Builders of auger powder fillers need an AC servo motor to turn the dosing screw. Each dose is a few exact turns, a stop and a repeat, all shift long, in powder dust and under hose water. The motor hangs by its front flange on machines already drilled for the 110 mm frame. The drive and its protection stand in a separate cabinet. No holding brake is wanted.

It is a middle-priced product: cost matters, but a stopped filling line costs the user more. The maker is an electric-motor works. It can pay for steel tooling, but coils are inserted by hand, so winding labour must stay low.

| Need | Target or limit |
|---|---|
| Volume | 10,000 a year |
| Rating | 4 N m, 3,000 rpm, 1.2 kW, 220 V, 5 A |
| Peak | 12 N m at up to 15 A; 3,600 rpm |
| Feedback | incremental, 2,500 lines, with commutation signals, 5 V |
| Cogging | at most 0.1 N m |
| Rotor inertia | at most 7 kg cm² |
| Shaft load | 600 N across at 31.5 mm from the mounting face, 180 N along, either way |
| Bearing life | 10,000 h at 3,000 rpm under that load |
| Length behind mounting face | at most 210 mm |
| Height above axis, caps on | at most 115 mm |
| Mass | at most 6.5 kg |
| Surroundings | IP65; frame up to 90 °C |
| Flange | 110 mm square; pilot 95 h7, 5 mm high; four M8 on a 130 mm circle, bolts reachable from behind |
| Shaft end | 19 h6, tip 55 mm from mounting face; key 6 × 6 × 40; M6 thread, 22 mm deep |
| Cables | 28 mm circular plugs, 4 pins for power and 15 for feedback |

The designer's answer:

## What the dosing duty asks

4 N m at 3,000 rpm is 4 × 314 = 1,257 W. The 12 N m peak sizes the torque path, and the 600 N side load sizes the shaft and front bearing. The flange is 110 mm square, so the active part can be little more than 98 mm across. Torque must then come from a strong field and from length, and length is limited too.

## Getting 4 N m inside a 110 mm square

| Choice | Alternative | Why it loses |
|---|---|---|
| Neodymium magnets on the rotor's surface, about 0.82 T in the gap | Ferrite, about 0.3 T | The 60 mm core grows to about 160 mm and the motor to about 290 mm |
| 8 poles | 4 poles | Twice the flux per pole needs a 10.6 mm yoke instead of 5.3 mm; the stator grows to about 109 mm and leaves no housing |
| 24 slots, 12 coils | 48 slots, 24 coils | Twice the coils to insert by hand |
| Extruded housing between two cast shields | Housing and front shield in one casting | 115 mm of depth at 1.5° draft adds 3 mm a side to cut away |

Each phase has four coils of 30 turns in series. At 1,000 rpm, 2 × 120 turns × 0.059 m × 3.25 m/s × 1.0 T × √1.5 gives about 56 V between lines. That is 168 V at 3,000 rpm and 202 V at 3,600 rpm, both below 220 V. Torque per ampere is √3 × 56 / 104.7 = 0.93 N m, so 4 N m takes 4.3 A and 12 N m about 13 A before saturation. Magnets at 90 °C are about 8% weaker, which makes it 4.7 A and 14 A, before drag and iron loss.

Thirty 1 mm wires hold 23.6 mm² of copper, about half of a coil's 48 mm². With about 1.15 ohm between lines, the cold copper loss at 5 A is 3 × 25 × 0.58 = 43 W.

## Smooth enough for a dose

Eight poles over 24 slots cog 24 times a turn, a period of 15°. The rotor core is therefore two packs set 7.5° apart. Slanted stator slots would do the same but make coil insertion harder. The poles stand 3.75° off the keyway, so one lamination serves both packs: the second pack is simply turned over. With 39° magnets I estimate 0.04 N m of cogging, still to be tested.

At 3,600 rpm a 13.1 g magnet pulls outward with 0.0131 × 0.0286 × 377² = 53 N. Epoxy holds it, and a 0.3 mm glass band wound over magnets and end rings backs the bond up. The band runs 0.55 mm from the stator bore.

## Shaft and bearings under 600 N

The load acts 46.5 mm ahead of the front bearing's middle, and the bearings are 111 mm apart. The front one carries 600 × 157.5 / 111 = 851 N, the rear one 251 N.

In front I use a 6204. With 180 N of pull and 70 N of preload its equivalent load is 0.56 × 851 + 1.8 × 250 = 927 N. At a 12.8 kN rating, (12.8 / 0.927)³ is 2,630 million turns, or about 14,600 h. A slimmer 6004, at about 9.4 kN, reaches only about 6,000 h.

The front bearing is fixed between shoulders and circlips. The rear 6203 slides against a wave washer, so heat can lengthen the shaft freely. The front hub reaches inside the end turns, which saves about 12 mm of length.

At the 19 mm circlip groove the bending stress is 32 × 600 × 39.5 / (π × 19³) = 35 MPa, and 37 MPa at the 19.4 mm grinding relief at the bearing's rear edge. With a notch factor of three that is 111 MPa, well under C45's fatigue strength in bending, about 280 MPa; the 12 N m peak adds only 9 MPa of shear.

## Holding the stator in warm aluminium

The stack is shrunk into the housing. The loosest pair has 0.105 mm of grip cold. Aluminium outgrows steel by 98 × 11.4 × 10⁻⁶ = 0.0011 mm per kelvin, so it lets go near 114 °C. At 90 °C, 0.027 mm is left. Counted on a 3 mm wall, thinner than the real one, that gives about 1.2 MPa, and 1.2 × 18,500 mm² × 0.15 × 0.049 m is about 160 N m against 12. No pin is needed.

The housing's corners are cut back to leave 10.5 mm from each M8 bolt's axis, enough for a 16 mm washer.

## Keeping powder and water out

- O-rings squeezed by a fifth close both shield spigots and the encoder cover.
- The 20 × 40 × 7 shaft seal has its open side outward, against water.
- Tie screws run outside the O-rings, and the cover's screw holes are blind.
- Flat gaskets lie under both sockets and under the power pedestal.

## Encoder and leads

A bought optical encoder sits on a 9 mm, 1:10 taper behind the rear bearing. A thin spring plate stops its body turning but yields along the shaft. Three phase leads of 1 mm² rise through a silicone bush behind the end turns into the pedestal. The earth lead has its own screw on bare housing metal. The feedback pigtail loops once round the encoder, so the cover can be drawn off before it is unplugged.

## Pieces and how they are made

| Piece | Material | Process and what it asks |
|---|---|---|
| Housing | aluminium 6063-T6 | extruded, sawn, bored; the same section throughout |
| Front and rear shields | aluminium A356 | gravity die-cast for their thick rims, then turned; draft and feeding paths |
| Encoder cover, pedestal | aluminium A380 | pressure die-cast for thin walls; the cover needs one slide |
| Laminations | electrical steel M400-50A, 0.5 mm | progressive die; 1.2 million of each a year |
| Liners, separators | PET film | steel-rule die, formed |
| Wedges | PET | cut from drawn U-profile |
| Rating label | PET | steel-rule die |
| Shaft | steel C45 | turned, milled, seats ground |
| Balance rings | aluminium 6061-T6 | turned from tube |
| Tie screws | bolt steel 23MnB4 | cold headed, thread rolled |
| Dust caps, pedestal gasket | rubber NBR | moulded; die-cut |

Bearings, magnets, seals, keys, circlips, sockets, encoder and small screws are bought.

## Building and servicing it

1. Weld the stack, line the slots, wind the outer coils, fit the separators, wind the inner coils, then wedge, lace and varnish.
2. Lower the housing over the stator at 170 °C. When it is cold, fit the bush and feed the leads through.
3. Build and band the rotor, balance it, and add the rear bearing and the complete front end.
4. Insert the rotor, add the rear shield and tighten four M5 tie screws crosswise to 3 N m.
5. Fit earth lug, pedestal and encoder. Hold the rotor with direct current, turn the encoder hub to electrical zero and lock it.
6. Plug in and close the cover, then solder and fit the power socket.

For service, the encoder comes off through the rear cover alone; an M6 screw jacks its hub off the taper.

## Check against the brief

| Target | Verdict |
|---|---|
| 10,000 a year, middle price | tooling chosen for it; not costed |
| 4 N m, 3,000 rpm, 1.2 kW, 220 V, 5 A | not shown yet: 4.7 A hot, and 168 V of back EMF cold; drag, iron loss and the winding's voltage drop have to be added; heating to be tested |
| 12 N m, 15 A; 3,600 rpm | about 14 A hot; saturation, and the torque left at 3,600 rpm against 202 V of back EMF, to be worked out and tested |
| Feedback | met by the bought encoder: 2,500 lines, UVW tracks, 5 V |
| Cogging 0.1 N m | to be tested; estimate 0.04 |
| Inertia 7 kg cm² | met, about 5.9 by estimate |
| Shaft loads, 10,000 h | rating life met, about 14,600 h; the grease's life at 90 °C is still to be worked out |
| Length 210 mm | met, 189 mm |
| Height 115 mm | met, 103 mm over the power cap |
| Mass 6.5 kg | met, 5.5 kg |
| IP65 | not shown yet: the shaft seal still needs its dust guard; then to be tested |
| Frame 90 °C | stator grip holds; temperature to be tested; the encoder's heat limit must be asked of its maker |
| Flange, shaft end, plugs | met: 110 mm square, pilot 95 h7 × 5, four 9 mm holes on 130 mm; 19 h6, tip at 55 mm, key 6 × 6 × 40, M6 × 22; 28 mm sockets, 4 and 15 pins |

I leave these weak spots open:

- There is no temperature sensor. The polyester film, good for about 130 °C, limits the winding although the wire is class F, so the drive's overload trip must protect it; its setting must be derived from a heat run before release.
- A rearward push above the 70 N preload shifts the shaft by the play of the front bearing and of its two circlips in their grooves. The encoder's spring plate absorbs that.
- The loosest balance rings lose their press fit near 115 °C; from there the resin of the glass band must hold them. If the rotor gets that hot, they need a tighter bore.
- The seal has no separate dust lip, and powder may pack into its open side. It needs a guard ahead of it, such as a V-ring with a plate for its lip to run on, which isn't in the model yet.
- Setting the encoder's zero is handwork on every motor.

design.py (build123d, millimetres) builds the pieces and their assembly, and ends with product, the parts list, where each made piece names the folder of its shop programs. Its other words: bodies: what moves as one, the first standing still; joins: how the copies of a body hold; joints: a tree, each at 0 in the pose drawn; flexible: thin and springy; cables: drawn only; order: each copy with the way it comes from, and how far; show: about six seconds of the product at work; stands: false if it is held, hung or bolted down; mounted: what a wall, door or bench holds; part_of: the larger machine; in_place: wound, tied or threaded where it sits; yearly: how many are made in a year; spec: the ratings, loads, sizes and flows of such a product; drives: what moves each axis; tools: tool points with their payload; tolerances: datums, sizes and fits that matter, by piece. Part 1 of 2:

FILE: design.py
"""AC servo motor, 110 mm frame: 4 N m, 3000 rpm, 1.2 kW, 220 V, 5 A, with a 2500-line encoder.

Pieces that lie about the shaft are built with z along it, z = 0 on the mounting face, and y up.
"""
import math

from build123d import *


# ---------------------------------------------------------------- mounting faces (110 frame)
FLANGE, FLANGE_T, FLANGE_CORNER = 110, 12, 6
PILOT_D, PILOT_H, PILOT_FIT = 95, 5, 0.02  # 95 h7, centres the motor in the machine
BOLT_CIRCLE, BOLT_HOLE = 130, 9  # for four M8 bolts
SHAFT_D, SHAFT_TIP = 19, 55  # 19 h6
KEY_B, KEY_L, KEY_SEAT = 6, 40, 3.5  # DIN 6885 A 6 x 6 x 40
KEYWAY_L, KEYWAY_FROM_TIP, KEY_FIT = 42, 2.5, 0.03  # P9
KEY_JACK, KEY_JACK_FROM_END = 3, 8.5  # M3 hole for jacking the key out
END_THREAD, END_THREAD_L = 6, 22  # M6 in the shaft's tip
AXIS_HEIGHT = FLANGE / 2

# ---------------------------------------------------------------- stations along the shaft
HOUSING_FRONT = -FLANGE_T
HOUSING_REAR = -127
SHIELD_REAR = -138
COVER_REAR = -189
CORE_FRONT, CORE_L = -36, 60
CORE_REAR = CORE_FRONT - CORE_L
CORE_MID = CORE_FRONT - CORE_L / 2

# ---------------------------------------------------------------- die castings and fits
STOCK = 0.5  # left on cast faces that are machined
BORE_STOCK = 0.3
SHIELD_STOCK, SHIELD_FILLET = 1, 1.5  # the shields have solid rims, and are poured in gravity dies under a riser
DRAFT, CORE_DRAFT, DEEP_DRAFT = 1.5, 3.5, 2.2
FILLET = 0.8
LEAD_IN = 0.5
SLIP = 0.04  # play of a spigot in its register
CORE_FIT = 0.04  # rotor laminations
RING_FIT = 0.06
SHRINK_FIT = 0.16  # stator in its H7 seat; the loosest pair has 0.105 cold and lets go only at 114 C, above the frame's 90 C
BEARING_FIT = 0.005  # k5 journals
# Limits of the fits, under and over the size as drawn
STATOR_LIMITS, CORE_BORE_LIMITS = (-0.02, 0.08), (-0.045, 0.015)  # as the dies wear, blanks grow and bores close
FRONT_JOURNAL_LIMITS, REAR_JOURNAL_LIMITS = (-0.003, 0.006), (-0.004, 0.004)  # 20 k5 and 17 k5
SHAFT_LIMITS, PILOT_LIMITS = (-0.003, 0.01), (-0.015, 0.02)  # 19 h6 and 95 h7
SPIGOT_LIMITS = (0, 0.035)  # both shields, in H7 registers
TAP_DRILL = {3: 2.5, 4: 3.3, 5: 4.2, 6: 5}
PITCH = {3: 0.5, 4: 0.7, 5: 0.8, 6: 1}
CLEARANCE = {3: 3.4, 4: 4.5, 5: 5.5}
WASHER = {3: (3.2, 7, 0.5), 4: (4.3, 9, 0.8)}  # ISO 7089: bore, outside, thickness
LOCK_WASHER = {3: (5.6, 1), 4: (7, 1.2)}  # DIN 7980: outside, thickness
DRILL_POINT = 140
CORD, GROOVE_W, GROOVE_DEEP = 1.5, 2.1, 1.2  # O-rings, squeezed by a fifth
GASKET_T, GASKET_GAP = 1, 0.8  # under the sockets, free and squeezed

# ---------------------------------------------------------------- housing
HOUSING_W = 109
BLOCK_HALF = 35.5  # the ribbed block on each side
CORNER_FLAT = 54.5  # from the axis to the relieved corners
RIB_ROOT, GROOVE_MOST = 53, 8
FINE_GROOVES, FINE_W = (4.5, 8.5, 12.5, 16.5), 2  # left and right sides only
EDGE_GROOVES = ((20.5, 2), (25.5, 3), (31, 3))  # place and width, on all four sides
LEDGE_GROOVES = (47, 51)
SHALLOW = 1.2  # grooves over the tie screws and on the ledges
RIB_TIP = 0.4
RAW_BORE, STATOR_D = 96, 98
REGISTER_D, REGISTER_L, SPIGOT_L = 99, 6, 5
SPIGOT_BORE, SPIGOT_GROOVE = 93, 1.4
TIE_R, TIE_ANGLE, TIE_D = 56, 30, 5
TIE_L = 130
TIE_SINK_D, TIE_SINK = 9.5, 6
TIE_SHANK, TIE_THREAD_L = 4.5, 16  # the shank stays at the size on which the thread is rolled
CAP_HEAD = {4: (7, 3), 5: (8.5, 4)}  # socket heads: diameter and key

# ---------------------------------------------------------------- front shield
RECESS_D, RECESS_FLOOR = 84, -3
BOSS_D, BOSS_FACE = 59, 4.5
SEAL_D, SEAL_W, SEAL_SEAT, SEAL_LEAD = 40, 7, -4.5, 1.2  # DIN 3760 A 20 x 40 x 7
FRONT_BEARING = (20, 47, 14, 28.6)  # 6204: bore, outside, width, inner ring
FRONT_BEARING_AT = -8
FRONT_BEARING_END = FRONT_BEARING_AT - FRONT_BEARING[2]
FRONT_THROAT, FRONT_RELIEF, FRONT_NECK = 34, 41, -3
SHOULDER_PADS = 8
FRONT_HUB_D, FRONT_HUB_END, FRONT_WEB = 56, -28, -7
FRONT_RIBS, RIB_W, FRONT_RIB_END = 8, 4, -13
BORE_CLIP_T, BORE_CLIP_GROOVE, BORE_CLIP_SLOT = 1.75, 49.5, 1.85  # DIN 472 47
SHAFT_CLIP_T, SHAFT_CLIP_GROOVE, SHAFT_CLIP_SLOT = 1.2, 19, 1.3  # DIN 471 20

# ---------------------------------------------------------------- rear shield
SHIELD_PROUD, SHIELD_CORNER = 0.8, 1.5
REAR_BEARING = (17, 40, 12, 24.4)  # 6203
REAR_BEARING_AT = -120
REAR_BEARING_END = REAR_BEARING_AT - REAR_BEARING[2]
WAVE_HIGH = 1.9  # 3.55 free, 70 N
SHIM = (28, 40, 0.3)  # DIN 988; spares the aluminium, and its thickness is chosen to set the preload
REAR_SEAT = REAR_BEARING_END - WAVE_HIGH - SHIM[2]
REAR_HUB_D, REAR_WEB, REAR_THROAT = 49, -134, 18
COVER_REGISTER, COVER_SPIGOT_BORE = 72, 66
SCREW_BOSS_D, REAR_BOSS_END = 9, -127.5
REAR_RIBS, REAR_RIB_W = 4, 12  # on the diagonals, as high as the bosses: each feeds two of the rim's heavy corners from the riser on the hub

# ---------------------------------------------------------------- encoder cover
COVER_D, COVER_TAPER, COVER_EDGE = 79.5, 2.4, 1.5
COVER_END_T = 3
FIN_END, FIN_REACH, FIN_T, FIN_TIP, FIN_DRAFT = -180, 39.5, 1.5, 0.6, 0.75
FINS = (13.3, -13.3, -19.2, -25)  # one fin on one hand of each pad, three on the other
PAD_W, FIN_BLEND, PLATFORM_BLEND = 16, 0.8, 3
PLATFORM_W, PLATFORM_TOP = 39.5, 53.5
PLATFORM_POCKET = (15.5, 41, 5.5, 5)  # place, width and depth of a cored hole on each side
COVER_SCREW_R, COVER_SCREW_ANGLE, EAR_D, EAR_T = 47.5, 36, 11, 4
COVER_THREAD_L = 7.2

# ---------------------------------------------------------------- pedestal, sockets, caps, label
POWER_AT, FEEDBACK_AT = -104.5, -160
PEDESTAL_W, PEDESTAL_H, PEDESTAL_CORNER, PEDESTAL_DRAFT, PEDESTAL_EDGE = 41, 24.8, 2.5, 1, 0.5
BASE_GASKET_T, FOOT_H = 1.5, 1.15  # the pedestal stands on two feet inside its gasket, which is squeezed by 12 to 32% as its sheet varies
FOOT_L, FOOT_W, FOOT_CORNER, GASKET_OPENING = 31, 8, 2, 32.4
FOOT_AT = (FOOT_L - FOOT_W) / 2
SOCKET_ROOM, SOCKET_BOSS_D, PEDESTAL_FLOOR = 34, 6, 4
PEDESTAL_SCREW, EARTH_SCREW = FOOT_AT, 0
LEAD_AT, LEAD_HOLE = -11, 7.8  # from the pedestal's middle: the opening lies behind the end turns, in reach from the housing's mouth
FLOOR_SLOT, FLOOR_SLOT_W, FLOOR_SLOT_AT = 23, 12, -3
LEAD_SLEEVE, LEAD_FLANGE = (6, 8, 7), (10, 1)  # bore, outside and length; the flange lies captive under the pedestal
SOCKET_W, SOCKET_T, SOCKET_CORNER, SOCKET_PITCH = 38, 3, 2, 30  # YD28 flange socket
NECK_D, NECK_H, COLLAR_D, COLLAR_FROM, SOCKET_H = 32, 4, 33, 6, 17.7
SOCKET_BORE, INSERT_D, INSERT_BELOW, CUP_L = 28, 25, 4, 5
POWER_PINS, SOCKET_THREAD_L = 9, 5.6
NECK_BLEND = 0.5
EARTH_LEADS, BRIDGE_W, BRIDGE_T = 1.5, 3, 0.5  # the earth pin mates first, and a bridge bonds it to the shell
CAP_D, CAP_H, CAP_GRIP, BRIM_D, BRIM_T = 36.5, 14.7, 0.3, 40, 2
CAP_RING, CAP_RING_DEEP, TAB_D, TAB_REACH = (27.5, 33), 0.3, 8, 24
TETHER_W, TETHER_T, TETHER_REACH, TETHER_BEND = 9, 1.5, 27, 8.5
GASKET_W = 39
LABEL_L, LABEL_W, LABEL_T, LABEL_CORNER, LABEL_AT = 31, 39, 0.1, 3, -61

# ---------------------------------------------------------------- stator: 24 slots, 8 poles, 12 coils of 30 turns, in star
SHEET = 0.5
SHEETS = round(CORE_L / SHEET)
STATOR_BORE, SLOTS, TOOTH_W = 62, 24, 4.2
SLOT_MOUTH, SLOT_NECK, SLOT_CENTRE = 2.2, 32, 40.6
SLOT_HALF = 180 / SLOTS
SLOT_R = SLOT_CENTRE * math.sin(math.radians(SLOT_HALF)) - TOOTH_W / 2
WELDS, WELD_NOTCH = 6, 3
FILM_T, FILM_PLAY = 0.25, 0.05  # polyester slot liners
LINER_FROM, LINER_OUT = SLOT_NECK + 0.2, 2
WEDGE_CENTRE, WEDGE_LEG, WEDGE_T = 33.8, 2.5, 0.5  # a U inside the liner, which it laps by its legs
WEDGE_R = WEDGE_CENTRE * math.sin(math.radians(SLOT_HALF)) - TOOTH_W / 2 - FILM_T
COILS, COIL_HALF = SLOTS // 2, 3 * SLOT_HALF
# The end turns lie in two rings, one inside the other, with a band of film between them; each coil keeps 48 to 50 mm2 all round.
SEPARATOR_R, SEPARATOR_T, SEPARATOR_LAP = 38.5, 0.35, 1.5  # inside radius, film, and how far it stands past the copper at each edge
INNER_TURN = (32, SEPARATOR_R - FILM_PLAY, 5, 7)  # radii, and degrees that a leg spreads from its slot, away from and toward its coil's middle
OUTER_TURN = (SEPARATOR_R + SEPARATOR_T + FILM_PLAY, 45.4, 5, 5)
TURN_NEAR, TURN_FAR, TURN_ROUND = 9.5, 17.5, 2  # from the core's face
SEPARATOR_NEAR, SEPARATOR_FAR = TURN_NEAR - SEPARATOR_LAP, TURN_FAR + SEPARATOR_LAP
LACE_D, HITCH_AT = 0.8, 16  # degrees each side of an outer coil's middle, where the cord passes between two legs

# ---------------------------------------------------------------- rotor
POLES, ROTOR_CORE_D, BOND = 8, 54, 0.05
MAGNET_ARC = 39  # at this width a magnet's two edges cancel the cogging that the skew leaves
SKEW = SLOT_HALF  # between the two rows of magnets, against cogging
POLE_RIB, POLE_RIB_W = 0.8, 2.6
LIGHT_HOLE, LIGHT_HOLE_R = 6, 20
LOCKS, LOCK_R, LOCK_D, LOCK_H = 4, 18, 2.5, 0.25  # half-sheared pegs, which interlock the laminations in the die
MAGNET_D, MAGNET_L = 60.2, 29.6
SLEEVE_T, SLEEVE_L = 0.3, 66
RING_T, RING_RECESS_D, RING_RECESS = 5, 42, 0.4  # the recess clears the pegs, and the rim bears on the pack
RING_D = MAGNET_D
SHAFT_STEP, LIP_LEAD = 7, 20  # where the cone begins that leads the seal's lip on, and its angle
TRACK_D = FRONT_BEARING[0] - 0.1  # within the 20 h11 of DIN 3760; the bearing passes over the seal's track without touching it
RELIEF_W, RELIEF = 1.5, 0.3  # where the grinding wheel runs out
COLLAR, CORE_SEAT, REAR_SHOULDER, STUB_D = 27, 24, 22, 14
CORE_KEY = (8, 7, 56, 4, 3.3)  # DIN 6885 A: width, height, length, depth in shaft and in hub
CORE_KEY_PLAY = 0.07  # D10 in the laminations
TAPER_D, TAPER_AT, TAPER_L, TAPER = 9, -145, 11, 0.1  # encoder seat, 9 mm 1:10
SHAFT_TAIL = TAPER_AT - TAPER_L
TAIL_THREAD, TAIL_THREAD_L = 4, 9

# ---------------------------------------------------------------- encoder
ENCODER_D, ENCODER_FRONT, ENCODER_REAR = 48, -145.5, -171
ENCODER_NOSE_D, ENCODER_NOSE = 22, 1.5  # the spring plate is fast to this alone
ENCODER_HUB_D, ENCODER_HUB_END, ENCODER_BASE_END = 14, -176, -155
HUB_FLATS, HUB_FLATS_L, JACK_THREAD = 12, 4, 6  # for a spanner, and for an M6 screw that pushes the hub off its taper
ENCODER_DISC_AT, ENCODER_BOARD_AT, ENCODER_PLUG_AT = -157, -160, -165
WING_SCREW_R, WING_REACH, WING_W, WING_T, WING_THREAD_L = 28.5, 32, 15, 0.2, 6
WING_BEND, WING_TRIM = 0.3, 8  # inside radius, and degrees each way in the slots
PLUG_W, PLUG_T, PLUG_FROM, PLUG_TO, PLUG_BELOW = 10, 4, 10, 22, 11
PLUG_GRIP = 0.03  # a side: the plug's friction lock
HUB_SCREW_AT, HUB_FLOOR = -161, SHAFT_TAIL - 1


def tan(degrees):
    return math.tan(math.radians(degrees))


def polar(radius, angle):
    return radius * math.cos(math.radians(angle)), radius * math.sin(math.radians(angle))


def turned(corners, angle):
    c, s = polar(1, angle)
    return [(x * c - y * s, x * s + y * c, *rest) for x, y, *rest in corners]


def rounding(before, corner, after):
    """Start, middle and end of the arc at a corner (x, y, radius)."""
    at, radius = Vector(corner[:2]), corner[2]
    u, v = (Vector(before[:2]) - at).normalized(), (Vector(after[:2]) - at).normalized()
    half = math.radians(u.get_angle(v)) / 2
    return [at + u * radius / math.tan(half), at + (u + v).normalized() * radius * (1 / math.sin(half) - 1), at + v * radius / math.tan(half)]


def outline(*corners):
    """A face through corners (x, y) or (x, y, radius)."""
    bends = [rounding(corners[k - 1], c, corners[(k + 1) % len(corners)]) if len(c) == 3 else [Vector(c)] for k, c in enumerate(corners)]
    edges = []
    for bend, following in zip(bends, bends[1:] + bends[:1]):
        if len(bend) == 3:
            edges.append(Edge.make_three_point_arc(*bend))
        if (following[0] - bend[-1]).length > 1e-6:
            edges.append(Edge.make_line(bend[-1], following[0]))
    face = Face(Wire(edges))
    return face if face.normal_at().Z > 0 else -face


def section(*corners):
    """A half section through corners (r, z), to be revolved about z."""
    return Plane.XZ * outline(*corners)


def band(d0, d1, z0, z1):
    return section((d0 / 2, z0), (d1 / 2, z0), (d1 / 2, z1), (d0 / 2, z1))


def tapped(size, depth):
    """Half section of a blind tapped hole that goes down from z = 0."""
    core, drilled = TAP_DRILL[size] / 2, depth + 2 * PITCH[size]
    return section((0, 0), (size / 2, 0), (size / 2, -depth), (core, -depth), (core, -drilled), (0, -drilled - core / tan(DRILL_POINT / 2)))


def cross(half_width, block, flat, tip, root):
    """Corners of the body's outline: a square whose corners are cut back for the mounting bolts."""
    foot = flat * math.sqrt(2) - block
    quarter = [(half_width, block, tip), (foot, block, root), (block, foot, root), (block, half_width, tip)]
    return [corner for k in range(4) for corner in turned(quarter, 90 * k)]


TIES = [polar(TIE_R, TIE_ANGLE + 90 * k) for k in range(4)]
BOLTS = [polar(BOLT_CIRCLE / 2, 45 + 90 * k) for k in range(4)]
COVER_SCREWS = [polar(COVER_SCREW_R, COVER_SCREW_ANGLE + 90 * k) for k in range(4)]
WING_SCREWS = [(WING_SCREW_R, 0), (-WING_SCREW_R, 0)]
SOCKET_SCREWS = [(i * SOCKET_PITCH / 2, j * SOCKET_PITCH / 2) for i, j in ((1, 1), (-1, 1), (-1, -1), (1, -1))]
PEDESTAL_SCREWS = [(0, PEDESTAL_SCREW), (0, -PEDESTAL_SCREW)]
UP = (Align.CENTER, Align.CENTER, Align.MIN)
DOWN = (Align.CENTER, Align.CENTER, Align.MAX)


def top_plane(height, at):
    """A level face above the shaft: its x runs to the front, its z up."""
    return Plane(origin=(0, height, at), x_dir=(0, 0, 1), z_dir=(0, 1, 0))


# ================================================================ frame
def housing_corners():
    """The extruded outline, one side after the other. Each side has a tie screw under its shallow grooves."""
    half, foot, corners = HOUSING_W / 2, CORNER_FLAT * math.sqrt(2) - BLOCK_HALF, []
    for k in range(4):
        grooves = list(EDGE_GROOVES) + [(at, FINE_W) for at in FINE_GROOVES if k % 2 == 0]
        ledge = [(foot, BLOCK_HALF, 1)]
        for at in LEDGE_GROOVES:
            a, b, floor = at - FINE_W / 2, at + FINE_W / 2, BLOCK_HALF - SHALLOW
            ledge += [(a, BLOCK_HALF, RIB_TIP), (a, floor, RIB_TIP), (b, floor, RIB_TIP), (b, BLOCK_HALF, RIB_TIP)]
        ledge.append((half, BLOCK_HALF, 2 * RIB_TIP))
        side = [(x, -y, r) for x, y, r in ledge]
        for at, wide in sorted((hand * at, wide) for at, wide in grooves for hand in (1, -1)):
            floor = half - SHALLOW if at > EDGE_GROOVES[0][0] else max(round(math.sqrt(RIB_ROOT**2 - at**2), 1), half - GROOVE_MOST)
            a, b = at - wide / 2, at + wide / 2
            side += [(half, a, RIB_TIP), (floor, a, RIB_TIP), (floor, b, RIB_TIP), (half, b, RIB_TIP)]
        corners += turned(side + ledge[::-1], 90 * k)
    return corners


def housing_bore():
    """Corners of the machined bore: a register for each shield, and the stator's seat with its shoulder."""
    register, seat, raw = REGISTER_D / 2, STATOR_D / 2, RAW_BORE / 2
    front = [(register + LEAD_IN, HOUSING_FRONT), (register, HOUSING_FRONT - 2 * LEAD_IN), (register, HOUSING_FRONT - REGISTER_L),
             (seat, HOUSING_FRONT - REGISTER_L - 2 * LEAD_IN), (seat, CORE_REAR), (raw, CORE_REAR)]
    rear = [(register + LEAD_IN, HOUSING_REAR), (register, HOUSING_REAR + 2 * LEAD_IN), (register, HOUSING_REAR + REGISTER_L), (raw, HOUSING_REAR + REGISTER_L)]
    return front, rear


def make_housing():
    front, rear = housing_bore()
    with BuildPart() as housing:
        extrude(Plane.XY.offset(HOUSING_REAR) * outline(*housing_corners()), amount=HOUSING_FRONT - HOUSING_REAR)
        revolve(section((0, HOUSING_FRONT), *front, *rear[::-1], (0, HOUSING_REAR)), Axis.Z, mode=Mode.SUBTRACT)
        with Locations(*TIES):
            Hole(CLEARANCE[TIE_D] / 2)
        with BuildSketch(top_plane(HOUSING_W / 2, POWER_AT)):  # under the pedestal
            with Locations(*PEDESTAL_SCREWS, (EARTH_SCREW, 0)):
                Circle(4 / 2)
        extrude(amount=-HOUSING_W / 4, mode=Mode.SUBTRACT)
        with Locations(top_plane(HOUSING_W / 2, POWER_AT + LEAD_AT)):
            CounterSinkHole(LEAD_HOLE / 2, LEAD_HOLE / 2 + LEAD_IN, depth=HOUSING_W / 4, counter_sink_angle=90)
    return housing.part


def spigot(register, face, way):
    """Corners of a turned spigot with its O-ring groove, from the root to the tip; way is 1 or -1 along z."""
    outside, floor = (register - SLIP) / 2, register / 2 - GROOVE_DEEP
    steps = [(outside, 0), (outside, SPIGOT_GROOVE), (floor, SPIGOT_GROOVE), (floor, SPIGOT_GROOVE + GROOVE_W), (outside, SPIGOT_GROOVE + GROOVE_W),
             (outside, SPIGOT_L - LEAD_IN), (outside - LEAD_IN, SPIGOT_L)]
    return [(r, face + way * z) for r, z in steps]


def outside_cut(corners):
    """All that lies outside a turned contour, which begins on a face."""
    return section((FLANGE, corners[0][1]), *corners, (FLANGE, corners[-1][1]))


def inside_cut(corners):
    return section((0, corners[0][1]), *corners, (0, corners[-1][1]))


PILOT_R = (PILOT_D - PILOT_FIT) / 2
PILOT = [(PILOT_R, 0), (PILOT_R, PILOT_H - LEAD_IN), (PILOT_R - LEAD_IN, PILOT_H)]
SEAL_BORE = [(SEAL_D / 2 + SEAL_LEAD, BOSS_FACE), (SEAL_D / 2, SEAL_SEAT + SEAL_W), (SEAL_D / 2, SEAL_SEAT)]
FRONT_SEAT = [(FRONT_BEARING[1] / 2 + LEAD_IN, FRONT_HUB_END), (FRONT_BEARING[1] / 2, FRONT_HUB_END + LEAD_IN), (FRONT_BEARING[1] / 2, FRONT_BEARING_AT),
              (FRONT_RELIEF / 2, FRONT_BEARING_AT), (FRONT_RELIEF / 2 - 1, FRONT_BEARING_AT + 1)]
REAR_BORE = [(REAR_BEARING[1] / 2 + LEAD_IN, REAR_BEARING_AT), (REAR_BEARING[1] / 2, REAR_BEARING_AT - LEAD_IN), (REAR_BEARING[1] / 2, REAR_SEAT)]
ENCODER_SEAT = [(COVER_SPIGOT_BORE / 2 + LEAD_IN, SHIELD_REAR - SPIGOT_L), (COVER_SPIGOT_BORE / 2, SHIELD_REAR - SPIGOT_L + LEAD_IN), (COVER_SPIGOT_BORE / 2, SHIELD_REAR)]
COVER_BORE = [(COVER_REGISTER / 2 + LEAD_IN, SHIELD_REAR), (COVER_REGISTER / 2, SHIELD_REAR - 2 * LEAD_IN), (COVER_REGISTER / 2, SHIELD_REAR - REGISTER_L)]
FRONT_PARTING, REAR_PARTING, COVER_PARTING = SHIELD_STOCK, HOUSING_REAR + SHIELD_STOCK, SHIELD_REAR + STOCK


def rib(hub, web, end, wide):
    """A rib from a shield's bearing hub to its spigot, with draft and a rounded root and crest."""
    root, buried = wide / 2, web + math.copysign(1, web - end)
    half = [(root + 2, buried), (root + 2, web), (root, web, SHIELD_FILLET), (root - abs(end - web) * tan(CORE_DRAFT), end, FILLET)]
    profile = Plane.YZ.offset(hub / 2 - 1) * outline(*half, *[(-y, *rest) for y, *rest in half[::-1]])
    return Solid.extrude(profile, Vector((SPIGOT_BORE - hub) / 2 + 1.5, 0, 0))


def front_casting():
    """The front shield as it leaves the die."""
    lean, deep, stock = tan(CORE_DRAFT), tan(DEEP_DRAFT), SHIELD_STOCK
    back, tip, rim, root = HOUSING_FRONT - stock, HOUSING_FRONT - SPIGOT_L, REGISTER_D / 2 + 3.5, stock + (SPIGOT_L - stock) * lean
    seal, seat, shoulder = SEAL_D / 2 - stock, FRONT_BEARING[1] / 2 - stock, FRONT_BEARING_AT - stock
    middle = section(
        (seal - SEAL_W * lean, FRONT_NECK), (seal, BOSS_FACE),
        (BOSS_D / 2, BOSS_FACE, FILLET), (BOSS_D / 2 + (BOSS_FACE - RECESS_FLOOR) * lean, RECESS_FLOOR, SHIELD_FILLET),
        (RECESS_D / 2 - (PILOT_H - RECESS_FLOOR) * lean, RECESS_FLOOR, SHIELD_FILLET), (RECESS_D / 2, PILOT_H, 0.5),
        (PILOT_D / 2 + stock, PILOT_H), (PILOT_D / 2 + root, FRONT_PARTING, SHIELD_FILLET), (rim, FRONT_PARTING), (rim, back),
        (REGISTER_D / 2 + root, back, SHIELD_FILLET), (REGISTER_D / 2 + stock, tip), (SPIGOT_BORE / 2, tip, 0.5),
        (SPIGOT_BORE / 2 - (FRONT_WEB - tip) * lean, FRONT_WEB, SHIELD_FILLET), (FRONT_HUB_D / 2 + (FRONT_WEB - FRONT_HUB_END) * deep, FRONT_WEB, SHIELD_FILLET),
        (FRONT_HUB_D / 2, FRONT_HUB_END, FILLET), (seat, FRONT_HUB_END), (seat - (FRONT_NECK - FRONT_HUB_END) * deep, FRONT_NECK, FILLET))
    with BuildPart() as casting:
        with BuildSketch(Plane.XY.offset(FRONT_PARTING)):
            RectangleRounded(FLANGE, FLANGE, FLANGE_CORNER)
        extrude(amount=back - FRONT_PARTING, taper=DRAFT)
        Cylinder(rim - STOCK, 4 * FLANGE_T, mode=Mode.SUBTRACT)
        revolve(middle, Axis.Z)
        with PolarLocations(0, FRONT_RIBS):
            add(rib(FRONT_HUB_D, FRONT_WEB, FRONT_RIB_END, RIB_W))
        with BuildSketch(Plane.XY.offset(FRONT_NECK)):  # pads that stop the seal on one side and the bearing on the other
            with PolarLocations(FRONT_THROAT / 2, SHOULDER_PADS):
                RectangleRounded((FRONT_HUB_D - FRONT_THROAT) / 2 - 2, RIB_W, 1, align=(Align.MIN, Align.CENTER))
        extrude(amount=shoulder - FRONT_NECK, taper=CORE_DRAFT)
    return casting.part


def make_front_shield():
    with BuildPart() as shield:
        add(front_casting())
        revolve(outside_cut(PILOT), Axis.Z, mode=Mode.SUBTRACT)
        revolve(inside_cut(SEAL_BORE), Axis.Z, mode=Mode.SUBTRACT)
        revolve(outside_cut(spigot(REGISTER_D, HOUSING_FRONT, -1)), Axis.Z, mode=Mode.SUBTRACT)
        revolve(inside_cut(FRONT_SEAT), Axis.Z, mode=Mode.SUBTRACT)
        revolve(band(0, BORE_CLIP_GROOVE, FRONT_BEARING_END, FRONT_BEARING_END - BORE_CLIP_SLOT), Axis.Z, mode=Mode.SUBTRACT)
        with Locations(*BOLTS):
            CounterSinkHole(BOLT_HOLE / 2, BOLT_HOLE / 2 + LEAD_IN, counter_sink_angle=90)
        with Locations(*TIES):
            CounterBoreHole(CLEARANCE[TIE_D] / 2, TIE_SINK_D / 2, TIE_SINK)
    return shield.part


def rear_casting():
    """The rear shield as it leaves the die."""
    lean, deep, stock = tan(CORE_DRAFT), tan(DEEP_DRAFT + 0.4), SHIELD_STOCK
    back, tip, tail, rim = SHIELD_REAR - stock, HOUSING_REAR + SPIGOT_L, SHIELD_REAR - SPIGOT_L, REGISTER_D / 2 + 3.5
    seat, throat, root = REAR_BEARING[1] / 2 - stock, REAR_THROAT / 2, stock + (SPIGOT_L - stock) * lean
    middle = section(
        (throat, back), (throat + 0.5, REAR_SEAT + stock), (seat - (REAR_BEARING_AT - REAR_SEAT) * deep, REAR_SEAT + stock, SHIELD_FILLET), (seat, REAR_BEARING_AT),
        (REAR_HUB_D / 2, REAR_BEARING_AT, 0.8), (REAR_HUB_D / 2 + (REAR_BEARING_AT - REAR_WEB) * deep, REAR_WEB, SHIELD_FILLET),
        (SPIGOT_BORE / 2 - (tip - REAR_WEB) * lean, REAR_WEB, SHIELD_FILLET), (SPIGOT_BORE / 2, tip, 0.5), (REGISTER_D / 2 + stock, tip),
        (REGISTER_D / 2 + root, REAR_PARTING, SHIELD_FILLET), (rim, REAR_PARTING), (rim, back), (COVER_REGISTER / 2 + root, back, SHIELD_FILLET),
        (COVER_REGISTER / 2 + stock, tail), (COVER_SPIGOT_BORE / 2 - stock, tail), (COVER_SPIGOT_BORE / 2 - root, back, SHIELD_FILLET))
    with BuildPart() as casting:
        plate = outline(*cross(FLANGE / 2, BLOCK_HALF + SHIELD_PROUD, CORNER_FLAT + SHIELD_PROUD, SHIELD_CORNER, 2 * SHIELD_CORNER))
        extrude(Plane.XY.offset(REAR_PARTING) * plate, amount=back - REAR_PARTING, taper=DRAFT)
        with Locations((0, 0, HOUSING_REAR)):
            Cylinder(rim - STOCK, 4 * FLANGE_T, mode=Mode.SUBTRACT)
        revolve(middle, Axis.Z)
        with BuildSketch(Plane.XY.offset(REAR_WEB - 1)):  # bosses for the cover's and the encoder's screws
            with Locations(*COVER_SCREWS):
                Circle(SCREW_BOSS_D / 2)
            with Locations(*[(x * 0.96, y) for x, y in WING_SCREWS]):
                Circle(SCREW_BOSS_D / 2 + STOCK)
        extrude(amount=REAR_BOSS_END - REAR_WEB + 1, taper=CORE_DRAFT)
        with PolarLocations(0, REAR_RIBS, start_angle=45):
            add(rib(REAR_HUB_D, REAR_WEB, REAR_BOSS_END, REAR_RIB_W))
    return casting.part


def make_rear_shield():
    from_behind = Plane.XY.offset(SHIELD_REAR).rotated((180, 0, 0))
    with BuildPart() as shield:
        add(rear_casting())
        revolve(outside_cut(spigot(REGISTER_D, HOUSING_REAR, 1)), Axis.Z, mode=Mode.SUBTRACT)
        revolve(inside_cut(REAR_BORE), Axis.Z, mode=Mode.SUBTRACT)
        revolve(outside_cut(spigot(COVER_REGISTER, SHIELD_REAR, -1)), Axis.Z, mode=Mode.SUBTRACT)
        revolve(inside_cut(ENCODER_SEAT), Axis.Z, mode=Mode.SUBTRACT)
        with Locations(*TIES):
            Hole(TIE_D / 2, depth=-COVER_REAR)
        for size, depth, places in ((4, COVER_THREAD_L, COVER_SCREWS), (3, WING_THREAD_L, WING_SCREWS)):
            with Locations(*[Pos(*at) * from_behind.location for at in places]):
                add(Solid.revolve(tapped(size, depth), 360, Axis.Z), mode=Mode.SUBTRACT)
    return shield.part


def cover_room():
    """Half section of the cover's inside."""
    mouth, floor = COVER_REGISTER / 2 - BORE_STOCK, COVER_REAR + COVER_END_T
    return inside_cut([(mouth, COVER_PARTING), (mouth - (COVER_PARTING - floor) * tan(DEEP_DRAFT), floor, COVER_EDGE)])


def socket_room():
    """The opening under a socket, with a boss in each corner for its screws."""
    wall, boss = SOCKET_ROOM / 2, (SOCKET_PITCH - SOCKET_BOSS_D) / 2
    return outline(*[corner for k in range(4) for corner in turned([(wall, boss, 1.5), (boss, boss, SOCKET_BOSS_D / 2 - 0.5), (boss, wall, 1.5)], 90 * k)])


def cover_chimney():
    """The way up to the feedback socket, which a slide forms."""
    return extrude(top_plane(PLATFORM_TOP + STOCK, FEEDBACK_AT) * socket_room(), amount=COVER_REGISTER / 3 - PLATFORM_TOP, taper=DEEP_DRAFT, mode=Mode.PRIVATE)


def cover_pins():
    pin = Solid.make_cone(CLEARANCE[4] / 2, CLEARANCE[4] / 2 + STOCK, EAR_T + STOCK, Plane.XY.offset(SHIELD_REAR - EAR_T))
    x, y, wide, deep = PLATFORM_POCKET
    pocket = Solid.make_cone(wide / 2 - deep * tan(CORE_DRAFT + 1), wide / 2, deep, Plane.XY.offset(COVER_PARTING - deep))
    return [Pos(*at) * pin for at in COVER_SCREWS] + [Pos(side * x, y) * pocket for side in (1, -1)]


def cover_casting():
    """The encoder cover as it leaves the die."""
    grow = (COVER_PARTING - FIN_END) * tan(FIN_DRAFT)
    foot = Plane.XY.offset(COVER_PARTING)
    fins = [(side, at, wide) for side in (0, 180, 270) for at, wide in [(0, PAD_W)] + [(at, FIN_T) for at in FINS]]
    fins.append((90, FINS[-1], FIN_T))  # on top the platform takes the place of the others
    with BuildPart() as casting:
        revolve(inside_cut([(COVER_D / 2, COVER_PARTING), (COVER_D / 2 - (COVER_PARTING - COVER_REAR) * tan(COVER_TAPER), COVER_REAR, COVER_EDGE)]), Axis.Z)
        for side, at, wide in fins:
            with BuildSketch(foot):
                with Locations(Rot(Z=side) * Pos(FIN_REACH + grow, at)):
                    RectangleRounded(FIN_REACH / 2, wide + 2 * grow, FIN_TIP + grow, align=(Align.MAX, Align.CENTER))
            extrude(amount=FIN_END - COVER_PARTING, taper=FIN_DRAFT)
        with BuildSketch(foot):
            with Locations((0, FIN_REACH / 2)):
                Rectangle(PLATFORM_W + 2 * grow, PLATFORM_TOP, align=(Align.CENTER, Align.MIN))
        extrude(amount=FIN_END - COVER_PARTING, taper=FIN_DRAFT)
        split(bisect_by=top_plane(PLATFORM_TOP + STOCK, 0), keep=Keep.BOTTOM)
        cup = casting.faces().filter_by(GeomType.CONE).sort_by(SortBy.AREA)[-1]
        roots = [edge for edge in cup.edges() if edge.length > FIN_REACH and edge.geom_type != GeomType.CIRCLE]
        open_side = min(roots, key=lambda edge: (edge.center() - Vector(-PLATFORM_W / 2, COVER_REGISTER / 2, FEEDBACK_AT)).length)
        fillet([edge for edge in roots if edge is not open_side], FIN_BLEND)
        fillet(casting.edges().sort_by_distance(open_side @ 0.5)[0], PLATFORM_BLEND)
        with BuildSketch(foot):
            with PolarLocations(COVER_SCREW_R - EAR_D / 2, 4, start_angle=COVER_SCREW_ANGLE):
                SlotCenterToCenter(EAR_D, EAR_D)
        extrude(amount=-EAR_T - STOCK, taper=CORE_DRAFT)
        revolve(cover_room(), Axis.Z, mode=Mode.SUBTRACT)
        add([cover_chimney(), *cover_pins()], mode=Mode.SUBTRACT)
    return casting.part


def make_encoder_cover():
    platform = top_plane(PLATFORM_TOP, FEEDBACK_AT)
    with BuildPart() as cover:
        add(cover_casting())
        split(bisect_by=Plane.XY.offset(SHIELD_REAR), keep=Keep.BOTTOM)
        revolve(inside_cut(COVER_BORE), Axis.Z, mode=Mode.SUBTRACT)
        split(bisect_by=platform, keep=Keep.BOTTOM)
        with Locations(platform):
            with Locations(*SOCKET_SCREWS):
                add(Solid.revolve(tapped(3, SOCKET_THREAD_L), 360, Axis.Z), mode=Mode.SUBTRACT)
    return cover.part


def pedestal_core():
    """The pedestal's inside, with the openings in its floor."""
    with BuildPart() as core:
        extrude(Plane.XY.offset(PEDESTAL_H + STOCK) * socket_room(), amount=PEDESTAL_FLOOR - PEDESTAL_H - STOCK, taper=DEEP_DRAFT)
        fillet(core.faces().sort_by(Axis.Z)[0].edges(), FILLET)
        with BuildSketch(Plane.XY.offset(-STOCK)):
            with Locations((FLOOR_SLOT_AT, 0)):
                SlotOverall(FLOOR_SLOT, FLOOR_SLOT_W)
            with Locations(*PEDESTAL_SCREWS):
                Circle(CLEARANCE[4] / 2)
        extrude(amount=PEDESTAL_FLOOR + STOCK, taper=-1.6 * CORE_DRAFT)
    return core.part


PEDESTAL_PARTING = FOOT_H - STOCK


def pedestal_casting():
    """The power socket's pedestal as it leaves the die; z is up from the housing, and x to the front."""
    with BuildPart() as casting:
        with BuildSketch(Plane.XY.offset(PEDESTAL_PARTING)):
            RectangleRounded(PEDESTAL_W, PEDESTAL_W, PEDESTAL_CORNER)
        extrude(amount=PEDESTAL_H + STOCK - PEDESTAL_PARTING, taper=PEDESTAL_DRAFT)
        chamfer(casting.faces().sort_by(Axis.Z)[-1].edges(), PEDESTAL_EDGE + STOCK)
        with BuildSketch(Plane.XY.offset(PEDESTAL_PARTING)):  # the feet
            with Locations(*PEDESTAL_SCREWS):
                RectangleRounded(FOOT_L + 2 * STOCK, FOOT_W + 2 * STOCK, FOOT_CORNER + STOCK)
        extrude(amount=-FOOT_H, taper=2 * CORE_DRAFT)
        add(pedestal_core(), mode=Mode.SUBTRACT)
    return casting.part


def make_pedestal():
    with BuildPart() as pedestal:
        add(pedestal_casting())
        Box(2 * PEDESTAL_W, 2 * PEDESTAL_W, PEDESTAL_H, align=UP, mode=Mode.INTERSECT)
        with BuildSketch():  # the gasket's face, round the feet
            Rectangle(2 * PEDESTAL_W, 2 * PEDESTAL_W)
            with Locations(*PEDESTAL_SCREWS):
                RectangleRounded(FOOT_L, FOOT_W, FOOT_CORNER, mode=Mode.SUBTRACT)
        extrude(amount=FOOT_H, mode=Mode.SUBTRACT)
        with Locations(*[(x, y, PEDESTAL_H) for x, y in SOCKET_SCREWS]):
            add(Solid.revolve(tapped(3, SOCKET_THREAD_L), 360, Axis.Z), mode=Mode.SUBTRACT)
    return pedestal.part


def make_pedestal_gasket():
    """A frame round the pedestal's feet, flush with its sides."""
    with BuildPart() as gasket:
        with BuildSketch():
            RectangleRounded(PEDESTAL_W, PEDESTAL_W, PEDESTAL_CORNER)
            RectangleRounded(GASKET_OPENING, GASKET_OPENING, FOOT_CORNER, mode=Mode.SUBTRACT)
        extrude(amount=BASE_GASKET_T)
    return gasket.part


CAP_TOP = (GASKET_T + GASKET_GAP) / 2 + SOCKET_T + SOCKET_H + BRIM_T
CAP_INSIDE = [(COLLAR_D / 2 + CAP_GRIP, CAP_TOP - CAP_H), (COLLAR_D / 2 - CAP_GRIP, CAP_TOP - CAP_H + 1), (COLLAR_D / 2 - CAP_GRIP, CAP_TOP - BRIM_T)]


def make_dust_cap():
    """Cap, tether and the socket's gasket, moulded in one; z = 0 under the gasket."""
    under, inner, root = CAP_TOP - BRIM_T, TETHER_REACH - TETHER_T, BRIM_D / 2 - 2
    disc, rim, floor = *(d / 2 for d in CAP_RING), CAP_TOP - CAP_RING_DEEP
    with BuildPart() as cap:
        revolve(section((0, under), *CAP_INSIDE[::-1], (CAP_D / 2, CAP_TOP - CAP_H, 0.5), (CAP_D / 2, under), (BRIM_D / 2, under), (BRIM_D / 2, CAP_TOP, 0.6),
                        (rim, CAP_TOP), (rim - CAP_RING_DEEP, floor), (disc + CAP_RING_DEEP, floor), (disc, CAP_TOP), (0, CAP_TOP)), Axis.Z)
        tab = outline((-TAB_D, -root + 0.5), (-TAB_D / 2, -BRIM_D / 2, 2), (-TAB_D / 2 + 1, -TAB_REACH, 3), (TAB_D / 2 - 1, -TAB_REACH, 3), (TAB_D / 2, -BRIM_D / 2, 2), (TAB_D, -root + 0.5))
        extrude(Plane.XY.offset(under) * tab, amount=BRIM_T)
        tether = outline((root, 0), (TETHER_REACH, 0, TETHER_BEND), (TETHER_REACH, CAP_TOP, TETHER_BEND), (root, CAP_TOP), (root, CAP_TOP - TETHER_T),
                         (inner, CAP_TOP - TETHER_T, TETHER_BEND - TETHER_T), (inner, GASKET_T, TETHER_BEND - TETHER_T), (root, GASKET_T))
        extrude(Plane.YZ * tether, amount=TETHER_W / 2, both=True)
        with BuildSketch():
            RectangleRounded(GASKET_W, GASKET_W, SOCKET_CORNER)
            Circle(CAP_INSIDE[0][0], mode=Mode.SUBTRACT)
            with Locations(*SOCKET_SCREWS):
                Circle(CLEARANCE[3] / 2, mode=Mode.SUBTRACT)
        extrude(amount=GASKET_T)
    return cap.part


def make_label():
    with BuildPart() as label:
        with BuildSketch():
            RectangleRounded(LABEL_L, LABEL_W, LABEL_CORNER)
        extrude(amount=LABEL_T)
    return label.part


# ================================================================ stator
def slot_flank(x, inset=0):
    """Half the slot's width at x from the axis: the teeth have parallel sides."""
    return x * tan(SLOT_HALF) - (TOOTH_W / 2 + inset) / math.cos(math.radians(SLOT_HALF))


def slot_face(start, inset=0):
    """A round-bottomed slot on the x axis, from start outward."""
    radius = SLOT_R - inset
    dx, dy = polar(radius, 90 + SLOT_HALF)
    near, far = (start, slot_flank(start, inset)), (SLOT_CENTRE + dx, dy)
    sides = Wire.make_polygon([(far[0], -far[1]), (near[0], -near[1]), near, far], close=False)
    face = Face(Wire([*sides.edges(), Edge.make_three_point_arc(far, (SLOT_CENTRE + radius, 0), (far[0], -far[1]))]))
    return face if face.normal_at().Z > 0 else -face


def make_stator_lamination():
    with BuildPart() as lamination:
        with BuildSketch():
            Circle((STATOR_D + SHRINK_FIT) / 2)
            Circle(STATOR_BORE / 2, mode=Mode.SUBTRACT)
            with PolarLocations(0, SLOTS, start_angle=SLOT_HALF):
                add(slot_face(SLOT_NECK), mode=Mode.SUBTRACT)
            with PolarLocations(SLOT_NECK, SLOTS, start_angle=SLOT_HALF):
                Rectangle(2 * SLOT_MOUTH, SLOT_MOUTH, mode=Mode.SUBTRACT)
            with PolarLocations(STATOR_D / 2 + WELD_NOTCH / 6, WELDS):  # grooves for the weld beads, behind teeth
                Circle(WELD_NOTCH / 2, mode=Mode.SUBTRACT)
        extrude(amount=SHEET)
    return lamination.part


def pear(nose, bottom):
    """The outline round two circles on the x axis: one in the wedge, and one in the slot's bottom."""
    lean = 90 + math.degrees(math.asin((bottom - nose) / (SLOT_CENTRE - WEDGE_CENTRE)))
    (x0, y0), (x1, y1) = [(centre + polar(radius, lean)[0], polar(radius, lean)[1]) for centre, radius in ((WEDGE_CENTRE, nose), (SLOT_CENTRE, bottom))]
    return Face(Wire([Edge.make_line((x0, -y0), (x1, -y1)), Edge.make_three_point_arc((x1, -y1), (SLOT_CENTRE + bottom, 0), (x1, y1)),
                      Edge.make_line((x1, y1), (x0, y0)), Edge.make_three_point_arc((x0, y0), (WEDGE_CENTRE - nose, 0), (x0, -y0))]))


def sector(inner, outer, start, end):
    middle = (start + end) / 2
    return Face(Wire([Edge.make_line(polar(inner, start), polar(outer, start)), Edge.make_three_point_arc(*[polar(outer, a) for a in (start, middle, end)]),
                      Edge.make_line(polar(outer, end), polar(inner, end)), Edge.make_three_point_arc(*[polar(inner, a) for a in (end, middle, start)])]))


def u_face(start, centre, radius, thick, way):
    """The section of a liner or wedge: two legs from start along the teeth, and a bend of that outside radius toward way (1 or -1) along x."""
    rims = []
    for inset in (0, thick):
        (dx, dy), (ex, ey) = polar(radius - inset, 90 + SLOT_HALF), polar(-inset, 90 + SLOT_HALF)
        rims.append([(start[0] + ex, start[1] + ey), (centre + dx, dy), (centre + way * (radius - inset), 0), (centre + dx, -dy), (start[0] + ex, -start[1] - ey)])
    edges = [edge for a, b, crown, c, d in rims for edge in (Edge.make_line(a, b), Edge.make_three_point_arc(b, crown, c), Edge.make_line(c, d))]
    return Face(Wire([*edges, *[Edge.make_line(rims[0][k], rims[1][k]) for k in (0, -1)]]))


def liner_face():
    return u_face((LINER_FROM, slot_flank(LINER_FROM)), SLOT_CENTRE, SLOT_R, FILM_T, 1)


def wedge_face():
    (x, y), = turned([(WEDGE_LEG, WEDGE_R)], SLOT_HALF)
    return u_face((WEDGE_CENTRE + x, y), WEDGE_CENTRE, WEDGE_R, WEDGE_T, -1)


def make_slot_liner():
    """A strip of film, folded to the slot; its middle lies at z = 0."""
    with BuildPart() as liner:
        extrude(liner_face(), amount=CORE_L / 2 + LINER_OUT, both=True)
    return liner.part


def make_slot_wedge():
    """It cups over the wires inside the liner: from copper to iron are 3.8 mm of creepage."""
    with BuildPart() as wedge:
        extrude(wedge_face(), amount=CORE_L / 2 + LINER_OUT, both=True)
    return wedge.part

def coil(end_turn):
    """30 turns of 1 mm wire in two slots, three teeth apart. Beyond the liners its legs flatten and lean over into their ring of end turns."""
    inner, outer, away, toward = end_turn
    half, span = CORE_L / 2, COIL_HALF + away
    cuff, near, far = half + LINER_OUT, half + TURN_NEAR, half + TURN_FAR
    ring = half + SEPARATOR_NEAR
    with BuildPart() as winding:
        with BuildSketch():
            with Locations(Rot(Z=COIL_HALF)):
                add(pear(WEDGE_R, SLOT_R - FILM_T))
                add(wedge_face(), mode=Mode.SUBTRACT)
        extrude(amount=cuff)
        loft([Location((0, 0, cuff), (0, 0, COIL_HALF)) * pear(WEDGE_R - WEDGE_T, SLOT_R - FILM_T), Pos(Z=ring) * sector(inner, outer, COIL_HALF - toward, span)], ruled=True)
        revolve(section((inner, ring), (outer, ring), (outer, far, TURN_ROUND), (inner, far, TURN_ROUND)), Axis.Z, span)
        revolve(band(STATOR_BORE, STATOR_D, ring, near), Axis.Z, COIL_HALF - toward, mode=Mode.SUBTRACT)
        mirror(about=Plane.XZ)
        mirror(about=Plane.XY)
    return winding.part


def make_outer_coil():
    """Its end turns are pressed outward over the yoke, and pass outside the separator."""
    return coil(OUTER_TURN)


def make_inner_coil():
    """Its end turns pass inside the separator."""
    return coil(INNER_TURN)


def make_phase_separator():
    """A band that parts the inner from the outer coils wherever they cross; z = 0 on the core's face. Its lapped seam isn't drawn"""
    with BuildPart() as separator:
        revolve(band(2 * SEPARATOR_R, 2 * (SEPARATOR_R + SEPARATOR_T), SEPARATOR_NEAR, SEPARATOR_FAR), Axis.Z)
    return separator.part


def make_lacing():
    """One hitch of cord round both rings of end turns and the separator; z = 0 on the core's face."""
    cord = LACE_D / 2
    inner, outer, near, far = INNER_TURN[0] - cord, OUTER_TURN[1] + cord, SEPARATOR_NEAR - cord, TURN_FAR + cord
    crest = (SEPARATOR_R + SEPARATOR_T / 2, SEPARATOR_FAR + LACE_D * 0.6, TURN_ROUND)
    path = section((inner, near, TURN_ROUND), (outer, near, TURN_ROUND), (outer, far, TURN_ROUND + cord), crest, (inner, far, TURN_ROUND + cord)).outer_wire()
    with BuildPart() as hitch:
        with BuildSketch(Plane(path @ 0, z_dir=path % 0)):
            Circle(cord)
        sweep(path=path)
    return hitch.part


# ================================================================ rotor
CORE_SEAT_END = CORE_REAR - RING_T - 1.5  # the rear ring follows the packs, however long they come out
CLIP_AT = FRONT_BEARING_AT + SHAFT_CLIP_SLOT
KEYWAY_MID = SHAFT_TIP - KEYWAY_FROM_TIP - KEYWAY_L / 2
JOURNALS = (SHAFT_D - 0.01, TRACK_D, FRONT_BEARING[0] + BEARING_FIT, CORE_SEAT + CORE_FIT, REAR_BEARING[0] + BEARING_FIT)
RELIEFS = ((FRONT_BEARING[0] - 2 * RELIEF, FRONT_BEARING_END, 1), (CORE_SEAT - 2 * RELIEF, CORE_FRONT + RING_T, -1), (REAR_BEARING[0] - 2 * RELIEF, REAR_BEARING_AT, -1))
END_SINK, TAIL_SINK = END_THREAD + 1.5, TAIL_THREAD + 1  # 60 degree centres


def shaft_contours(stock=0):
    """The shaft's corners from its tip to the collar, and from its tail to the collar; stock is left on what is ground."""
    end, track, front, core, rear = (d / 2 + stock for d in JOURNALS)
    collar, shoulder, stub, taper = COLLAR / 2, REAR_SHOULDER / 2, STUB_D / 2, TAPER_D / 2 + stock
    stub_end = SHIELD_REAR - SPIGOT_L
    ahead = [(end - LEAD_IN - stock, SHAFT_TIP), (end, SHAFT_TIP - LEAD_IN - stock), (end, SHAFT_STEP), (track, SHAFT_STEP - (track - end) / tan(LIP_LEAD)),
             (track, SEAL_SEAT), (front, SEAL_SEAT - LEAD_IN), (front, FRONT_BEARING_END), (collar - RELIEF, FRONT_BEARING_END), (collar, FRONT_BEARING_END - RELIEF)]
    behind = [(taper - TAPER_L * TAPER / 2 - RELIEF - stock, SHAFT_TAIL), (taper - (TAPER_L - RELIEF) * TAPER / 2, SHAFT_TAIL + RELIEF + stock), (taper, TAPER_AT), (taper, stub_end),
              (stub - RELIEF, stub_end), (stub, stub_end + RELIEF), (stub, REAR_BEARING_END - 1.5), (rear - LEAD_IN - stock, REAR_BEARING_END - 1.5),
              (rear, REAR_BEARING_END - 0.5 + 2 * stock), (rear, REAR_BEARING_AT), (shoulder - RELIEF, REAR_BEARING_AT), (shoulder, REAR_BEARING_AT + RELIEF),
              (shoulder, CORE_SEAT_END - 2.5), (core - LEAD_IN - stock, CORE_SEAT_END - 2.5), (core, CORE_SEAT_END - 0.5 + 4 * stock), (core, CORE_FRONT + RING_T), (collar, CORE_FRONT + RING_T)]
    return ahead, behind


def make_shaft():
    ahead, behind = shaft_contours()
    wide, _, long, deep, _ = CORE_KEY
    with BuildPart() as shaft:
        revolve(inside_cut(ahead + behind[::-1]), Axis.Z)
        for root, at, way in RELIEFS:
            revolve(band(root, COLLAR, at, at + way * RELIEF_W), Axis.Z, mode=Mode.SUBTRACT)
        revolve(band(SHAFT_CLIP_GROOVE, COLLAR, FRONT_BEARING_AT, CLIP_AT), Axis.Z, mode=Mode.SUBTRACT)
        with BuildSketch(top_plane(SHAFT_D / 2 - KEY_SEAT, KEYWAY_MID)):
            SlotOverall(KEYWAY_L, KEY_B - KEY_FIT)
        with BuildSketch(top_plane(CORE_SEAT / 2 - deep, CORE_MID)):
            SlotOverall(long, wide)
        extrude(amount=wide, mode=Mode.SUBTRACT)
        for end, size, depth, sink in ((Pos(Z=SHAFT_TIP), END_THREAD, END_THREAD_L, END_SINK), (Pos(Z=SHAFT_TAIL) * Rot(X=180), TAIL_THREAD, TAIL_THREAD_L, TAIL_SINK)):
            with Locations(end):
                add(Solid.revolve(tapped(size, depth), 360, Axis.Z), mode=Mode.SUBTRACT)
                Cone(0, sink / 2, sink / 2 / tan(30), align=DOWN, mode=Mode.SUBTRACT)
    return shaft.part


LOCK_PLACES = [polar(LOCK_R, 360 / LOCKS * (k + 0.5)) for k in range(LOCKS)]


def make_rotor_lamination():
    """Its poles stand half the skew off the keyway, so that the second pack, turned over, is skewed against the first."""
    wide, _, _, _, deep = CORE_KEY
    with BuildPart() as lamination:
        with BuildSketch():
            Circle(ROTOR_CORE_D / 2)
            with PolarLocations(ROTOR_CORE_D / 2, POLES, start_angle=(SKEW + 360 / POLES) / 2):  # ribs that space the magnets
                RectangleRounded(2 * POLE_RIB, POLE_RIB_W, 0.3)
            with PolarLocations(LIGHT_HOLE_R, POLES, start_angle=180 / POLES):
                Circle(LIGHT_HOLE / 2, mode=Mode.SUBTRACT)
            Circle(CORE_SEAT / 2, mode=Mode.SUBTRACT)
            RectangleRounded(wide + CORE_KEY_PLAY, CORE_SEAT / 2 + deep, 0.3, align=(Align.CENTER, Align.MIN), mode=Mode.SUBTRACT)
        extrude(amount=SHEET)
        with Locations(*LOCK_PLACES):
            Cylinder(LOCK_D / 2, SHEET + LOCK_H, align=UP)
            Cylinder(LOCK_D / 2, LOCK_H, align=UP, mode=Mode.SUBTRACT)
    return lamination.part


def make_magnet():
    inside = ROTOR_CORE_D + 2 * BOND
    with BuildPart() as magnet:
        revolve(Rot(Z=-MAGNET_ARC / 2) * band(inside, MAGNET_D, 0, MAGNET_L), Axis.Z, MAGNET_ARC)
    return magnet.part


def make_magnet_sleeve():
    """Glass tape, wound on taut over magnets and rings, and cured in its resin."""
    inside = MAGNET_D + 2 * BOND
    with BuildPart() as sleeve:
        revolve(band(inside, inside + 2 * SLEEVE_T, -SLEEVE_L / 2, SLEEVE_L / 2), Axis.Z)
    return sleeve.part


RING_OUTSIDE = [(RING_D / 2 - LEAD_IN, RING_T), (RING_D / 2, RING_T - LEAD_IN), (RING_D / 2, 0)]
RING_BORE = CORE_SEAT + CORE_FIT - RING_FIT
RING_INSIDE = [(RING_BORE / 2 + RELIEF, RING_T), (RING_BORE / 2, RING_T - RELIEF), (RING_BORE / 2, RING_RECESS + RELIEF), (RING_BORE / 2 + RELIEF, RING_RECESS),
               (RING_RECESS_D / 2, RING_RECESS), (RING_RECESS_D / 2 + RING_RECESS, 0)]


def make_balance_ring():
    with BuildPart() as ring:
        revolve(section(*RING_OUTSIDE, *RING_INSIDE[::-1]), Axis.Z)
    return ring.part


def make_shaft_key():
    with BuildPart() as key:
        with BuildSketch():
            SlotOverall(KEY_L, KEY_B)
        extrude(amount=KEY_B)
        chamfer(key.faces().sort_by(Axis.Z)[-1].edges(), RELIEF)
        with Locations((KEY_L / 2 - KEY_JACK_FROM_END, 0, KEY_B)):
            Hole(KEY_JACK / 2)
    return key.part


def make_core_key():
    wide, high, long, _, _ = CORE_KEY
    with BuildPart() as key:
        with BuildSketch():
            SlotOverall(long, wide)
        extrude(amount=high)
        chamfer(key.edges().filter_by(Axis.Z, reverse=True), RELIEF)
    return key.part


def ball_track(bearing, play=0):
    """The room that the balls sweep, where they run in the inner ring's groove."""
    bore, outside, wide, shoulder = bearing
    ball = 0.3 * (outside - bore)
    return Pos(Z=wide / 2) * Solid.make_torus((shoulder + ball) / 2 - 0.6, ball / 2 + play)


def make_inner_ring(bearing):
    bore, _, wide, shoulder = bearing
    with BuildPart() as ring:
        revolve(band(bore, shoulder, 0, wide), Axis.Z)
        add(ball_track(bearing, 0.02), mode=Mode.SUBTRACT)
    return ring.part


def make_outer_ring(bearing):
    """With its balls, grease and two seals, drawn as one"""
    _, outside, wide, shoulder = bearing
    inner, outer, lip = shoulder / 2 + 0.05, outside / 2, (shoulder + 3 * outside) / 8 - 1.5
    with BuildPart() as ring:
        revolve(section((inner, 0.3), (lip, 0.3), (lip, 0), (outer, 0), (outer, wide), (lip, wide), (lip, wide - 0.3), (inner, wide - 0.3)), Axis.Z)
        add(ball_track(bearing))
    return ring.part


def make_shaft_seal():
    """Its open side, with the garter spring, faces out."""
    r, h, w = TRACK_D / 2, (SEAL_D - TRACK_D) / 2, SEAL_W
    case = [(0.93, 0), (1, 0.1), (1, 0.9), (0.93, 1), (0.8, 1), (0.77, 0.95), (0.77, 0.28)]
    lip = [(0.3, 0.28), (0.25, 0.42), (0.3, 0.56), (0.3, 0.76), (0.36, 0.8), (0.36, 0.88), (0.3, 0.95), (0.23, 0.95), (0, 0.72), (0.205, 0.28), (0.22, 0)]
    with BuildPart() as seal:
        revolve(section(*[(r + a * h, b * w) for a, b in case], *[(r + a * w, b * w) for a, b in lip]), Axis.Z)
        with Locations((0, 0, 0.66 * w)):
            Torus(r + 0.34 * w, 0.07 * w)
    return seal.part


def make_wave_washer():
    outside, inside, sheet = 39.6, 33.2, 0.5
    wave = (WAVE_HIGH - sheet) / 2
    rims = [Edge.make_spline([(*polar(d / 2, a), wave + wave * math.cos(math.radians(3 * a))) for a in range(0, 360, 10)], periodic=True) for d in (inside, outside)]
    with BuildPart() as washer:
        extrude(Face.make_surface_from_curves(*rims), amount=sheet, dir=(0, 0, 1))
    return washer.part


def make_shim():
    bore, outside, thick = SHIM
    with BuildPart() as shim:
        revolve(band(bore, outside - 0.1, 0, thick), Axis.Z)
    return shim.part


def make_bore_circlip():
    lug, back, eye, gap, outer = 6.4, 4.4, 2.5, 7.3, BORE_CLIP_GROOVE / 2
    reach, across = outer - lug + eye, gap / 2 + eye
    turn = math.asin(across / reach)
    with BuildPart() as ring:
        with BuildSketch() as flat:
            Circle(outer + back)
            with Locations((0, -0.2 * back)):
                Circle(outer - 0.8 * back, mode=Mode.SUBTRACT)
            with Locations(Rot(Z=math.degrees(turn)) * Pos(-gap / 4, -outer)):
                Rectangle(2 * eye + gap / 2, 2 * lug)
            mirror(about=Plane.YZ)
            Circle(outer, mode=Mode.INTERSECT)
            Rectangle(gap, 2 * outer, align=(Align.CENTER, Align.MAX), mode=Mode.SUBTRACT)
            fillet(flat.vertices(), 0.2 * back)
            with Locations(*[(side * across, -reach * math.cos(turn)) for side in (-1, 1)]):
                Circle(eye / 2, mode=Mode.SUBTRACT)
        extrude(amount=BORE_CLIP_T)
    return ring.part
